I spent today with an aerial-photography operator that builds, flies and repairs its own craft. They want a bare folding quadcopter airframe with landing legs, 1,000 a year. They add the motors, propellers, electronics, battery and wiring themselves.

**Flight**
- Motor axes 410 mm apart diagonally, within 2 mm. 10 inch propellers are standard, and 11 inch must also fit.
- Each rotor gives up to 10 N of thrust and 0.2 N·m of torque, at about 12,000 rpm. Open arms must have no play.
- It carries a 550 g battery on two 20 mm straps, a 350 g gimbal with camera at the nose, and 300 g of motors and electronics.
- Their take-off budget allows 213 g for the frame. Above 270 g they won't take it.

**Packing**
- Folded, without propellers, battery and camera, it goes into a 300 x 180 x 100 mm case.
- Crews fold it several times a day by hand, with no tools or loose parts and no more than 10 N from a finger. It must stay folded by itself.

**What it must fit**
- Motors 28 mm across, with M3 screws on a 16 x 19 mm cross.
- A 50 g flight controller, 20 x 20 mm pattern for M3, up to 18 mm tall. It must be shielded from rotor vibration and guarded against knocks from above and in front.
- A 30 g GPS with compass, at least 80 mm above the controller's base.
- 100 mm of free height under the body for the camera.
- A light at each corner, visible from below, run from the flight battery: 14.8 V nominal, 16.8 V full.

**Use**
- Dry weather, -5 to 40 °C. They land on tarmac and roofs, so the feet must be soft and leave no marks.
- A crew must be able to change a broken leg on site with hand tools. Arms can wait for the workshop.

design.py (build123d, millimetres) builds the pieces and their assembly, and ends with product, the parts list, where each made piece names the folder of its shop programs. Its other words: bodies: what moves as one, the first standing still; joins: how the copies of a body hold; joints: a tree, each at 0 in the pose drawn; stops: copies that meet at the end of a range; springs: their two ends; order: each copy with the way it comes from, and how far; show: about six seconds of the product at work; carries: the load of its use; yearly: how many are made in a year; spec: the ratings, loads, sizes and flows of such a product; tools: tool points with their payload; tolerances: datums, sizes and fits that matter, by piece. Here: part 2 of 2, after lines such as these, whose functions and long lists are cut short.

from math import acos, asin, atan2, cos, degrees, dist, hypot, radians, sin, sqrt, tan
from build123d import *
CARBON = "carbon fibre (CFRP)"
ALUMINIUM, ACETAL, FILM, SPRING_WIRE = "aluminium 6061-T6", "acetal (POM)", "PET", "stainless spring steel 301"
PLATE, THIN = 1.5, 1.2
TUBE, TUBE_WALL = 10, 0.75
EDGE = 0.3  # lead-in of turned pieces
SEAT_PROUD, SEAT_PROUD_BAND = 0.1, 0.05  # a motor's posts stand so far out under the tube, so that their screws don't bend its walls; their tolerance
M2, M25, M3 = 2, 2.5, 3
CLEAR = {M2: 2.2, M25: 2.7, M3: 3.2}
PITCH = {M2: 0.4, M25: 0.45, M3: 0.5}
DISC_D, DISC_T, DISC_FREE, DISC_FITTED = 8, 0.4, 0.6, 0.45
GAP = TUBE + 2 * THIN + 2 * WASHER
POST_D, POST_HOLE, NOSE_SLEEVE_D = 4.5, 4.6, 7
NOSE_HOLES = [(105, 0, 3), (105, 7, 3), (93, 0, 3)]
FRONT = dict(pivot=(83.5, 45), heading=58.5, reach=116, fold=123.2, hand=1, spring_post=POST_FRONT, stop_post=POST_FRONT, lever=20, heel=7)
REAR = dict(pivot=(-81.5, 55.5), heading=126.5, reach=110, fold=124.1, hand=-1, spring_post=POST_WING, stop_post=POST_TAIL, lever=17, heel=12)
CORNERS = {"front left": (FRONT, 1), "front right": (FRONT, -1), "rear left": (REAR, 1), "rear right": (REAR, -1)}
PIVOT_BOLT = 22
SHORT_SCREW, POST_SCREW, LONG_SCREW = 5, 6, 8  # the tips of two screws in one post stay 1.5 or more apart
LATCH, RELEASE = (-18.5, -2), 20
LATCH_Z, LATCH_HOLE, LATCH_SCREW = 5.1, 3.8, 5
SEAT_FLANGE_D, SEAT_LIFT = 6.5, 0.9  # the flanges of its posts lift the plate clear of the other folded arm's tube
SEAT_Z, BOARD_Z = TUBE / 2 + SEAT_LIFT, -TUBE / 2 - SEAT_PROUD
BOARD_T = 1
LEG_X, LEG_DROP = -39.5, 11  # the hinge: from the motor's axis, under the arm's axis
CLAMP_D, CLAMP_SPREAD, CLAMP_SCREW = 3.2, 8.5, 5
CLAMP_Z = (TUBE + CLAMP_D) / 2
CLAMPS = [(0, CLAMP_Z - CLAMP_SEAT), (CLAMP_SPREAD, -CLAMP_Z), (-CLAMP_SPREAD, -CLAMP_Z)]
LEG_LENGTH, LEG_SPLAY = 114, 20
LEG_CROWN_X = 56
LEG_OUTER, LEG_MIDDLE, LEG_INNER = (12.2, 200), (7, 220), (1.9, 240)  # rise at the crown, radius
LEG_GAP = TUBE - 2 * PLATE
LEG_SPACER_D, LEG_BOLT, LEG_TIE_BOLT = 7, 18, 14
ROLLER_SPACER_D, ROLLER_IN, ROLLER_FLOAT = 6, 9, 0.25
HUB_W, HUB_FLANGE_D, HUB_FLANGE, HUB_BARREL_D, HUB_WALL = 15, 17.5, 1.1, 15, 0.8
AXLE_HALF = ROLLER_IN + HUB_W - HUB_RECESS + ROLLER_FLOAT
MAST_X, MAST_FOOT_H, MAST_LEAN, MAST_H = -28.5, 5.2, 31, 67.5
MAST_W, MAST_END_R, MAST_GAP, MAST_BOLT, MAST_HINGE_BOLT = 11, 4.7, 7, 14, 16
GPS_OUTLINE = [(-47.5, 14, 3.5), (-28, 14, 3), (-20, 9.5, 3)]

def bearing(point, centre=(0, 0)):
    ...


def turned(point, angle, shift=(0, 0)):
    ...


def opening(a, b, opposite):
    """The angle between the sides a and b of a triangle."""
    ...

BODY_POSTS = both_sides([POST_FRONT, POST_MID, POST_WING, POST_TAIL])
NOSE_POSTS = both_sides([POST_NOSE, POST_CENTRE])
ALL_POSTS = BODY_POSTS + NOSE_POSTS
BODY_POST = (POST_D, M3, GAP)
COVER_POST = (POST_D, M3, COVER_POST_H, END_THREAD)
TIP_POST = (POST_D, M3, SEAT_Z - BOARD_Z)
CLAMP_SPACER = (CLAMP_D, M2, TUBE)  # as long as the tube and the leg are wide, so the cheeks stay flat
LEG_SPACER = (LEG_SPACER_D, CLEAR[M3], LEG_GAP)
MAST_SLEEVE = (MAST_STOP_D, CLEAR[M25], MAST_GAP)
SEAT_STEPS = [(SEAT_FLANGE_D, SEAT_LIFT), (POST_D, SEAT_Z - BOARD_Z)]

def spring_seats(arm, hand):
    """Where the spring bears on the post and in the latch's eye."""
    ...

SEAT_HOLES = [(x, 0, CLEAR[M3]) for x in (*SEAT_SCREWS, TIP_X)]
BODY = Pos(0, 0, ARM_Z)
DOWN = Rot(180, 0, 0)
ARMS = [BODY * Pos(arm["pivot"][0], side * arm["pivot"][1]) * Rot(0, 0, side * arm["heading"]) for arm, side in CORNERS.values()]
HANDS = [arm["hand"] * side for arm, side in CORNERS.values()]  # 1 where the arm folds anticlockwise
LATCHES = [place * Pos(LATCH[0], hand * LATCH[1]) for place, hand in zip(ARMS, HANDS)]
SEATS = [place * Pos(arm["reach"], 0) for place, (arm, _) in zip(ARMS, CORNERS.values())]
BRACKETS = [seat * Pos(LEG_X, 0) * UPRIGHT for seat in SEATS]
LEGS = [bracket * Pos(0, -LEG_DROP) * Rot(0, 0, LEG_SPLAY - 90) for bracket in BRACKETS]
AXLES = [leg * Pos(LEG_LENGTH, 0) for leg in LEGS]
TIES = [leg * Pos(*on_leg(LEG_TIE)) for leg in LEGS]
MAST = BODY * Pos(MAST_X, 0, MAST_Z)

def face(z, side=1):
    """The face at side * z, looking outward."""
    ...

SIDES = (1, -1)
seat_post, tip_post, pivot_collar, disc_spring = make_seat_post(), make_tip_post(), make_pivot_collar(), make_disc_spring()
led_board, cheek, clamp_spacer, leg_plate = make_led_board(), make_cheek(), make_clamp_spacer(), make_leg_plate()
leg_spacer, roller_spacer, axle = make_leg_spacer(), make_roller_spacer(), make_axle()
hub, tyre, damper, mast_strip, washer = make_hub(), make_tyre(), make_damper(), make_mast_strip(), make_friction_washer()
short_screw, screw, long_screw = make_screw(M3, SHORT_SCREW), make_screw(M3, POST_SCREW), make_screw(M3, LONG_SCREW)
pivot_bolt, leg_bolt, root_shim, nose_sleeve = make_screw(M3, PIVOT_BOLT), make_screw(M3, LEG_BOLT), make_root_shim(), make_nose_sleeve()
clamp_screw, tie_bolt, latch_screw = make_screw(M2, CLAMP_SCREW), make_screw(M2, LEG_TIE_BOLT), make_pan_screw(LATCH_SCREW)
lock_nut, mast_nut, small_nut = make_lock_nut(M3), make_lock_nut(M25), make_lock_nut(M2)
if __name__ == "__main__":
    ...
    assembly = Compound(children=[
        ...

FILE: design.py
        *[seat * Pos(x, 0, BOARD_Z - BOARD_T) * DOWN * short_screw for seat in SEATS for x, _, _ in SEAT_HOLES],  # Board screw
        *[place * Pos(0, 0, z) * cheek for place in BRACKETS for z in (TUBE / 2, -TUBE / 2 - THIN)],  # Cheek
        *[place * Pos(*p, -TUBE / 2) * clamp_spacer for place in BRACKETS for p in CLAMPS],  # Clamp spacer
        *[place * Pos(*p) * face(TUBE / 2 + THIN, side) * clamp_screw for place in BRACKETS for side in SIDES for p in CLAMPS],  # Clamp screw
        *[leg * face(TUBE / 2 + THIN, hand) * leg_bolt for leg, hand in zip(LEGS, HANDS)],  # Leg bolt
        *[leg * face(TUBE / 2 + THIN, -hand) * disc_spring for leg, hand in zip(LEGS, HANDS)],  # Leg disc spring
        *[leg * face(TUBE / 2 + THIN + DISC_FITTED, -hand) * lock_nut for leg, hand in zip(LEGS, HANDS)],  # Leg nut
        *[leg * Pos(0, 0, z) * leg_plate for leg in LEGS for z in (LEG_GAP / 2, -TUBE / 2)],  # Leg plate
        *[leg * Pos(0, 0, -LEG_GAP / 2) * leg_spacer for leg in LEGS],  # Hinge spacer
        *[place * Pos(0, 0, -LEG_GAP / 2) * leg_spacer for place in TIES],  # Tie spacer
        *[place * face(TUBE / 2, hand) * tie_bolt for place, hand in zip(TIES, HANDS)],  # Tie bolt
        *[place * face(TUBE / 2, -hand) * small_nut for place, hand in zip(TIES, HANDS)],  # Tie nut
        *[place * axle for place in AXLES],  # Axle
        *[place * face(TUBE / 2, side) * roller_spacer for place in AXLES for side in SIDES],  # Roller spacer
        *[place * face(ROLLER_IN, side) * hub for place in AXLES for side in SIDES],  # Hub
        *[place * face(ROLLER_IN + HUB_FLANGE, side) * tyre for place in AXLES for side in SIDES],  # Tyre
        *[place * face(AXLE_HALF, side) * short_screw for place in AXLES for side in SIDES],  # Axle screw
    ])


# ================================================================ product
def made(folder, material=CARBON, finish="#2a2927 plastic", **more):
    return {"folder": folder, "material": material, "finish": finish, **more}


def bought(name):
    return {"bought": name, "finish": "blackened steel"}


def small_screw(length):
    return {**bought(f"button head socket screw M2x{length}"), "material": "alloy steel 42CrMo4",
            "threads": [{"male": True, "d": M2, "pitch": PITCH[M2], "from": [0, 0, 0], "to": [0, 0, -length]}]}


def standoff(sizes, finish):
    d, thread, length, *depth = sizes
    spans = [(0, depth[0]), (length, length - depth[0])] if depth else [(0, length)]
    return {"bought": f"aluminium round spacer M{thread} x {length:g}, threaded, outside {d:g}", "material": "aluminium", "finish": finish,
            "threads": [{"male": False, "d": thread, "pitch": PITCH[thread], "from": [0, 0, a], "to": [0, 0, b]} for a, b in spans]}


def plain_spacer(sizes):
    d, bore, length = sizes
    return {"bought": f"round spacer {length:g} long, bore {bore:g}, outside {d:g}, acetal", "material": ACETAL, "finish": WHITE}


RED, BLACK, WHITE = "#c9262c anodised aluminium", "#1c1c1e anodised aluminium", "#ecebe4 plastic"
PIECES = {
    **{name: made(name.lower().replace(" ", "_")) for name in (
        "Lower plate", "Upper plate", "Nose bracket", "Controller deck", "Front tube", "Rear tube", "Root plate", "Front latch",
        "Rear latch", "Motor plate", "Cheek", "Leg plate", "Mast base", "Mast strip", "GPS plate")},
    **{name: made(name.lower().replace(" ", "_"), ALUMINIUM, RED) for name in ("Nose post", "Root post")},
    "Latch bush": made("latch_bush", ALUMINIUM, "aluminium"),
    **{name: made(name.lower().replace(" ", "_"), ALUMINIUM, BLACK) for name in ("Pivot sleeve", "Seat post", "Axle", "Roller spacer")},
    **{name: made(name.lower().replace(" ", "_"), ACETAL, WHITE) for name in ("Nose sleeve", "Pivot collar", "Mast foot", "Mast head")},
    **{f"{corner.capitalize()} spring": made(corner.replace(" ", "_") + "_spring", SPRING_WIRE, "stainless steel", flexible=True)
       for corner in CORNERS},
    "Cover": made("cover", ALUMINIUM, BLACK),
    "Root shim": made("root_shim", FILM, "black plastic"),
    "Friction washer": made("friction_washer", FILM, "black plastic"),
    "LED board": made("led_board", "FR4", "#151515 plastic"),
    "Hub": made("hub", "PA6", "#ecd936 plastic"),
    "Tyre": made("tyre", "foam", "black foam"),
    "Damper": {"bought": "silicone damping ball 8.6 x 8 for 5 mm holes", "material": "silicone", "finish": "#3a3a3c rubber"},
    "Body post": standoff(BODY_POST, RED),
    "Cover post": standoff(COVER_POST, RED),
    "Tip post": standoff(TIP_POST, RED),
    "Clamp spacer": standoff(CLAMP_SPACER, "aluminium"),
    **{name: plain_spacer(LEG_SPACER) for name in ("Hinge spacer", "Tie spacer")},
    "Mast sleeve": plain_spacer(MAST_SLEEVE),
    **{f"{hinge} disc spring": {"bought": f"disc spring {DISC_D} x {CLEAR[M3]} x {DISC_T}, 186 N", "material": "spring steel",
                                "finish": "blackened steel", "flexible": True} for hinge in ("Pivot", "Leg", "Mast")},
    # Every screw in aluminium gets medium thread locker, and every bolt a lock nut, since the rotors shake the frame
    **{name: bought(f"ISO7380 M3x{SHORT_SCREW}") for name in ("Root screw", "Board screw", "Axle screw")},
    **{name: bought(f"ISO7380 M3x{POST_SCREW}") for name in ("Upper screw", "Lower screw", "Post screw", "Cover screw", "Seat screw")},
    "Nose screw": bought(f"ISO7380 M3x{LONG_SCREW}"),
    "Pivot bolt": bought(f"ISO7380 M3x{PIVOT_BOLT}"),
    "Leg bolt": bought(f"ISO7380 M3x{LEG_BOLT}"),
    "Mast hinge bolt": bought(f"ISO7380 M3x{MAST_HINGE_BOLT}"),
    "Mast bolt": bought(f"ISO7380 M2.5x{MAST_BOLT}"),
    "Foot screw": bought(f"ISO7380 M2.5x{LONG_SCREW}"),
    "GPS screw": bought(f"ISO7380 M2.5x{LONG_SCREW}"),
    "Clamp screw": small_screw(CLAMP_SCREW),
    "Tie bolt": small_screw(LEG_TIE_BOLT),
    **{name: {"bought": f"ISO7045 M2x{LATCH_SCREW}", "finish": "zinc steel"} for name in ("Latch bolt", "Bush screw")},
    **{name: bought("ISO10511 M3") for name in ("Pivot nut", "Leg nut", "Mast hinge nut")},
    "Mast nut": bought("ISO10511 M2.5"),
    "Tie nut": bought("ISO10511 M2"),
}


def copies(name, count=1, group=0):
    """The names of the group-th run of count copies."""
    return [f"{name}-{group * count + n + 1}" for n in range(count)]


def spot(place, x=0, y=0, z=0):
    return [round(v, 3) for v in (place * Pos(x, y, z)).position]


def way(place, x=0, y=0, z=0):
    return [round(v, 5) for v in (place * Pos(x, y, z)).position - place.position]


def put(names, towards=None, travel=30):
    return {"put": names, **({"from": towards, "travel": travel} if towards else {})}


UP, UNDER, LEFT, RIGHT = [0, 0, 1], [0, 0, -1], [0, 1, 0], [0, -1, 0]
ON_ARM = {"Pivot collar": 1, "Root plate": 2, "Root post": 1, "Root screw": 2, "Seat post": 2, "Tip post": 1, "Motor plate": 1, "Seat screw": 3,
          "LED board": 1, "Board screw": 3, "Cheek": 2, "Clamp spacer": 3, "Clamp screw": 6, "Leg bolt": 1, "Leg disc spring": 1, "Leg nut": 1}
ON_LEG = {"Leg plate": 2, "Hinge spacer": 1, "Tie spacer": 1, "Tie bolt": 1, "Tie nut": 1, "Axle": 1, "Roller spacer": 2, "Axle screw": 2}
TUBES = copies("Front tube", 2) + copies("Rear tube", 2)
PAWLS = copies("Front latch", 2) + copies("Rear latch", 2)
SPRINGS = [f"{corner.capitalize()} spring-1" for corner in CORNERS]

# The folded leg's hollow edge meets the inner clamp spacer; the folded mast's plate meets the cover
LEG_REST, LEG_HOLLOW = turned((-CLAMP_SPREAD, LEG_DROP - CLAMP_Z), 90 - LEG_SPLAY), (LEG_CROWN_X, LEG_INNER[0] - LEG_INNER[1])
LEG_FOLD = round(bearing(LEG_HOLLOW) + opening(hypot(*LEG_REST), hypot(*LEG_HOLLOW), LEG_INNER[1] - CLAMP_D / 2) - bearing(LEG_REST), 2)
MAST_NOSE = (GPS_OUTLINE[-1][0], MAST_H + THIN)
MAST_FOLD = round(bearing(MAST_NOSE) + degrees(asin((MAST_FOOT_H + THIN) / hypot(*MAST_NOSE))), 2)

bodies = {"frame": ["Lower plate-1"],
          "mast": [*copies("Mast strip", 2), "Mast sleeve-1", "Mast head-1", *copies("Mast bolt", 3), *copies("Mast nut", 3),
                   "GPS plate-1", *copies("GPS screw", 2)]}
joints = [{"name": "mast fold", "type": "hinge", "on": "frame", "moves": "mast", "at": spot(MAST), "axis": LEFT, "range": [0, MAST_FOLD],
           "holds_by": ["Mast strip-1", "Mast foot-1"]}]
stops = [{"joint": "mast fold", "at": 0, "between": ["Mast sleeve-1", "Mast foot-1"]},
         {"joint": "mast fold", "at": MAST_FOLD, "between": ["GPS plate-1", "Cover-1"]}]
joins, springs, limb_steps = [], [], []

for k, (corner, (arm, side)) in enumerate(CORNERS.items()):
    c = {name: copies(name, count, k) for name, count in {**ON_ARM, **ON_LEG, "Hub": 2, "Tyre": 2, "Friction washer": 1}.items()}
    hand, flank = HANDS[k], corner.split()[1]
    bodies[f"{corner} arm"] = [TUBES[k], *[n for name in ON_ARM for n in c[name]]]
    bodies[f"{corner} leg"] = [n for name in ON_LEG for n in c[name]]
    bodies[f"{corner} latch"] = [PAWLS[k]]
    # The front arm goes first and the rear arm closes over it, each with only its own lever pressed; each leg then folds along its arm.
    first = {f"{corner} latch": RELEASE}
    if arm is REAR:
        first |= {f"front {flank} latch": RELEASE, f"front {flank} fold": FRONT["fold"], f"front {flank} leg": LEG_FOLD}
    near, far = way(BRACKETS[k], z=1), way(BRACKETS[k], z=-1)
    joints += [
        {"name": f"{corner} latch", "type": "hinge", "on": "frame", "moves": f"{corner} latch", "at": spot(LATCHES[k], z=LATCH_Z),
         "axis": [0, 0, hand], "range": [0, RELEASE]},
        {"name": f"{corner} fold", "type": "hinge", "on": "frame", "moves": f"{corner} arm", "at": spot(ARMS[k]), "axis": [0, 0, hand],
         "range": [0, arm["fold"]], "after": first, "holds_by": [c["Friction washer"][0], c["Root plate"][0]], "lifted": True},
        {"name": f"{corner} leg", "type": "hinge", "on": f"{corner} arm", "moves": f"{corner} leg", "at": spot(LEGS[k]), "axis": far,
         "range": [0, LEG_FOLD], "after": {**first, f"{corner} fold": arm["fold"]}, "holds_by": [c["Cheek"][0], c["Leg plate"][0]], "lifted": True}]
    stops += [
        {"joint": f"{corner} latch", "at": 0, "between": [PAWLS[k], c["Root plate"][0]]},
        {"joint": f"{corner} latch", "at": RELEASE,
         "between": [PAWLS[k], f"Body post-{BODY_POSTS.index((arm['stop_post'][0], side * arm['stop_post'][1])) + 1}"]},
        {"joint": f"{corner} fold", "at": 0, "between": [c["Root plate"][1], f"Latch bush-{k + 1}"]},
        {"joint": f"{corner} fold", "at": arm["fold"],  # a folded front arm rests on the deck's edge, a rear arm on the front arm
         "between": [c["Motor plate"][0], "Upper plate-1"] if arm is FRONT else [c["Clamp screw"][2 if side > 0 else 5], f"LED board-{k - 1}"]},
        {"joint": f"{corner} leg", "at": 0, "between": [c["Leg plate"][0], c["Clamp spacer"][1]]},
        {"joint": f"{corner} leg", "at": LEG_FOLD, "between": [c["Leg plate"][0], c["Clamp spacer"][2]]}]
    fixed, moving = spring_seats(arm, hand)
    springs.append({"copy": SPRINGS[k], "from": ["frame", spot(LATCHES[k], *fixed)], "to": [f"{corner} latch", spot(LATCHES[k], *moving)]})
    joins.append([f"Pivot sleeve-{k + 1}", "Lower plate-1", "press"])
    # Toughened two-part epoxy, good to 100 C, in both walls and under the flange; it cures with the board and the motor plate screwed on
    joins += [[post, TUBES[k], "glue"] for post in c["Seat post"]]
    rollers = []
    for n, outward in enumerate((near, far)):
        roller = f"{corner} roller {n + 1}"
        bodies[roller] = [c["Hub"][n], c["Tyre"][n]]
        joints.append({"name": roller, "type": "hinge", "on": f"{corner} leg", "moves": roller,
                       "at": spot(AXLES[k], z=SIDES[n] * (ROLLER_IN + HUB_W / 2)), "axis": far})
        joins.append([c["Tyre"][n], c["Hub"][n], "glue"])
        limb_steps.append({"group": roller, "steps": [put([c["Hub"][n]]), put([c["Tyre"][n]], outward)]})
        rollers += [put([c["Roller spacer"][n]], outward), put([f"@{roller}"], outward), put([c["Axle screw"][n]], outward)]
    head, tail = (near, far)[::hand]
    cheeks, plates, clamp_screws = c["Cheek"][::hand], c["Leg plate"][::hand], (c["Clamp screw"][:3], c["Clamp screw"][3:])[::hand]
    limb_steps += [
        # The leg is stacked on its hinge bolt in one cheek, and goes on to the tube from the side; the other cheek closes the bracket.
        # The spacers are pinched on to the tube, within the play of their holes, while their screws are tightened
        {"group": f"{corner} leg", "steps": [
            put([cheeks[0]]), put(c["Clamp spacer"], tail), put(clamp_screws[0], head), put(c["Leg bolt"], head),
            put([plates[0]], tail), put(c["Tie bolt"], head), put(c["Axle"] + c["Tie spacer"] + c["Hinge spacer"], tail),
            put([plates[1]], tail), put(c["Tie nut"], tail), *rollers]},
        {"group": f"{corner} root", "steps": [put([c["Root plate"][1]]), put(c["Root post"], UP), put([c["Root screw"][1]], UNDER)]},
        {"group": f"{corner} lamp", "steps": [put(c["LED board"]), put(c["Tip post"], UP), put(c["Board screw"][2:], UNDER)]},
        {"group": f"{corner} arm", "steps": [
            put([TUBES[k]]), put(c["Pivot collar"], way(ARMS[k], x=-1)), put([f"@{corner} root"], UNDER),
            put([c["Root plate"][0]], UP), put([c["Root screw"][0]], UP),
            put(c["Seat post"], UP), put([f"@{corner} lamp"], UNDER), put(c["Board screw"][:2], UNDER),
            put(c["Motor plate"], UP), put(c["Seat screw"], UP),
            put([f"@{corner} leg"], head, 40), put([cheeks[1]], tail), put(clamp_screws[1], tail),
            put(c["Leg disc spring"], tail), put(c["Leg nut"], tail)]}]

order = [
    *limb_steps,
    {"group": "upper deck", "steps": [
        put(["Upper plate-1"]), put(copies("Cover post", 4), UP), put(copies("Post screw", 4), UNDER),
        put(copies("Damper", 4), UP), put(["Controller deck-1"], UP, 40)]},
    {"group": "cover", "steps": [
        put(["Cover-1"]), put(["Mast base-1"], UP), put(["Mast foot-1"], UP), put(copies("Foot screw", 2), UNDER),
        put(["Mast strip-1"], RIGHT), put(["Mast hinge bolt-1", *copies("Mast bolt", 3)], RIGHT), put(["Mast sleeve-1", "Mast head-1"], LEFT),
        put(["Mast strip-2"], LEFT), put(["Mast disc spring-1"], LEFT), put(["Mast hinge nut-1", *copies("Mast nut", 3)], LEFT),
        put(["GPS plate-1"], UP), put(copies("GPS screw", 2), UP)]},
    put(["Lower plate-1"]), put(copies("Pivot sleeve", 4), UNDER), put(["Nose bracket-1"], UP),
    put(copies("Body post", len(BODY_POSTS)) + copies("Nose post", len(NOSE_POSTS)) + copies("Latch bush", 4), UP),
    put(copies("Lower screw", len(BODY_POSTS)) + copies("Nose screw", len(NOSE_POSTS)) + copies("Bush screw", 4), UNDER),
    put(copies("Nose sleeve", 2), UP),
    # Sleeves and bushes now stand fast on the lower plate, and centre all that goes over them. The root screws are
    # tightened last, with the arm latched, so that both horns bear
    put(copies("Root shim", 4), UP), put([f"@{corner} arm" for corner in CORNERS], UP, 160),
    put(SPRINGS, UP), put(PAWLS, UP), put(copies("Friction washer", 4), UP),
    put(["@upper deck"], UP, 60), put(copies("Upper screw", len(ALL_POSTS)) + copies("Latch bolt", 4), UP, 40),
    put(copies("Pivot bolt", 4), UP, 40), put(copies("Pivot disc spring", 4), UNDER), put(copies("Pivot nut", 4), UNDER),
    put(["@cover"], UP, 60), put(copies("Cover screw", 4), UP)]


def every(joint, value, ends=("front", "rear")):
    return {f"{corner} {joint}": arm[value] if isinstance(value, str) else value for corner, (arm, _) in CORNERS.items() if corner.split()[0] in ends}


BATTERY_KG, GIMBAL_KG, THRUST = 0.55, 0.35, 10  # what the builder straps under the body and hangs on the nose; newtons of each rotor

# The disc springs give 0.3 N m of friction at each arm, which keeps it folded, and 0.23 N m at each leg and at the mast.
# The builder adds motors, controllers, battery, fuse and all wiring, so the frame has no drives and no cables.
# The lamps' rail is the builder's four-cell battery on the V+ and V- pads of each LED board: 29 mA at 14.8 V, 45 mA at 16.8 V.
product = {
    "name": "Folding 410 mm carbon quadcopter frame",
    "yearly": 1000,
    "pieces": PIECES,
    "bodies": bodies,
    "joins": joins,
    "joints": joints,
    "stops": stops,
    "springs": springs,
    "tolerances": {"Seat post": {"general": "ISO 2768-mK",
                                 "datums": [[(SEAT_FLANGE_D + POST_D) / 4, 0, SEAT_LIFT], [SEAT_STEPS[-1][0] / 2, 0, SEAT_Z]],
                                 "features": [{"at": [M3 / 2 + EDGE / 2, 0, SEAT_STEPS[-1][1]], "place": SEAT_PROUD_BAND}]}},
    "tools": [{"on": "Nose bracket-1", "at": spot(BODY, NOSE_HOLES[0][0], 0, -GAP / 2), "payload_kg": GIMBAL_KG}],
    "carries": [{"on": ["Lower plate-1"], "newtons": round(9.81 * BATTERY_KG, 1)}, {"on": ["Nose bracket-1"], "newtons": round(9.81 * GIMBAL_KG, 1)}],
    "order": order,
    "show": [
        {"move": {**every("latch", RELEASE, ["front"]), "mast fold": MAST_FOLD}, "seconds": 0.7},
        {"move": every("fold", "fold", ["front"]), "seconds": 0.9},
        {"move": every("latch", RELEASE, ["rear"]), "seconds": 0.2},
        {"move": {**every("leg", LEG_FOLD, ["front"]), **every("fold", "fold", ["rear"])}, "seconds": 1},
        {"move": every("leg", LEG_FOLD, ["rear"]), "seconds": 0.8},
        {"move": every("leg", 0, ["rear"]), "seconds": 0.7},
        {"move": {**every("leg", 0, ["front"]), **every("fold", 0, ["rear"])}, "seconds": 0.9},
        {"move": {**every("latch", 0, ["rear"]), **every("fold", 0, ["front"])}, "seconds": 0.8},
        {"move": {**every("latch", 0, ["front"]), "mast fold": 0}, "seconds": 0.6},
        {"light": True, "seconds": 0.7}],
    "spec": {"grams": 259, "volts": 14.8,
             "loads": [{"on": f"Motor plate-{k + 1}", "newtons": THRUST, "way": UP, "at": spot(SEATS[k], z=SEAT_Z + PLATE)} for k in (0, 2)]},
}
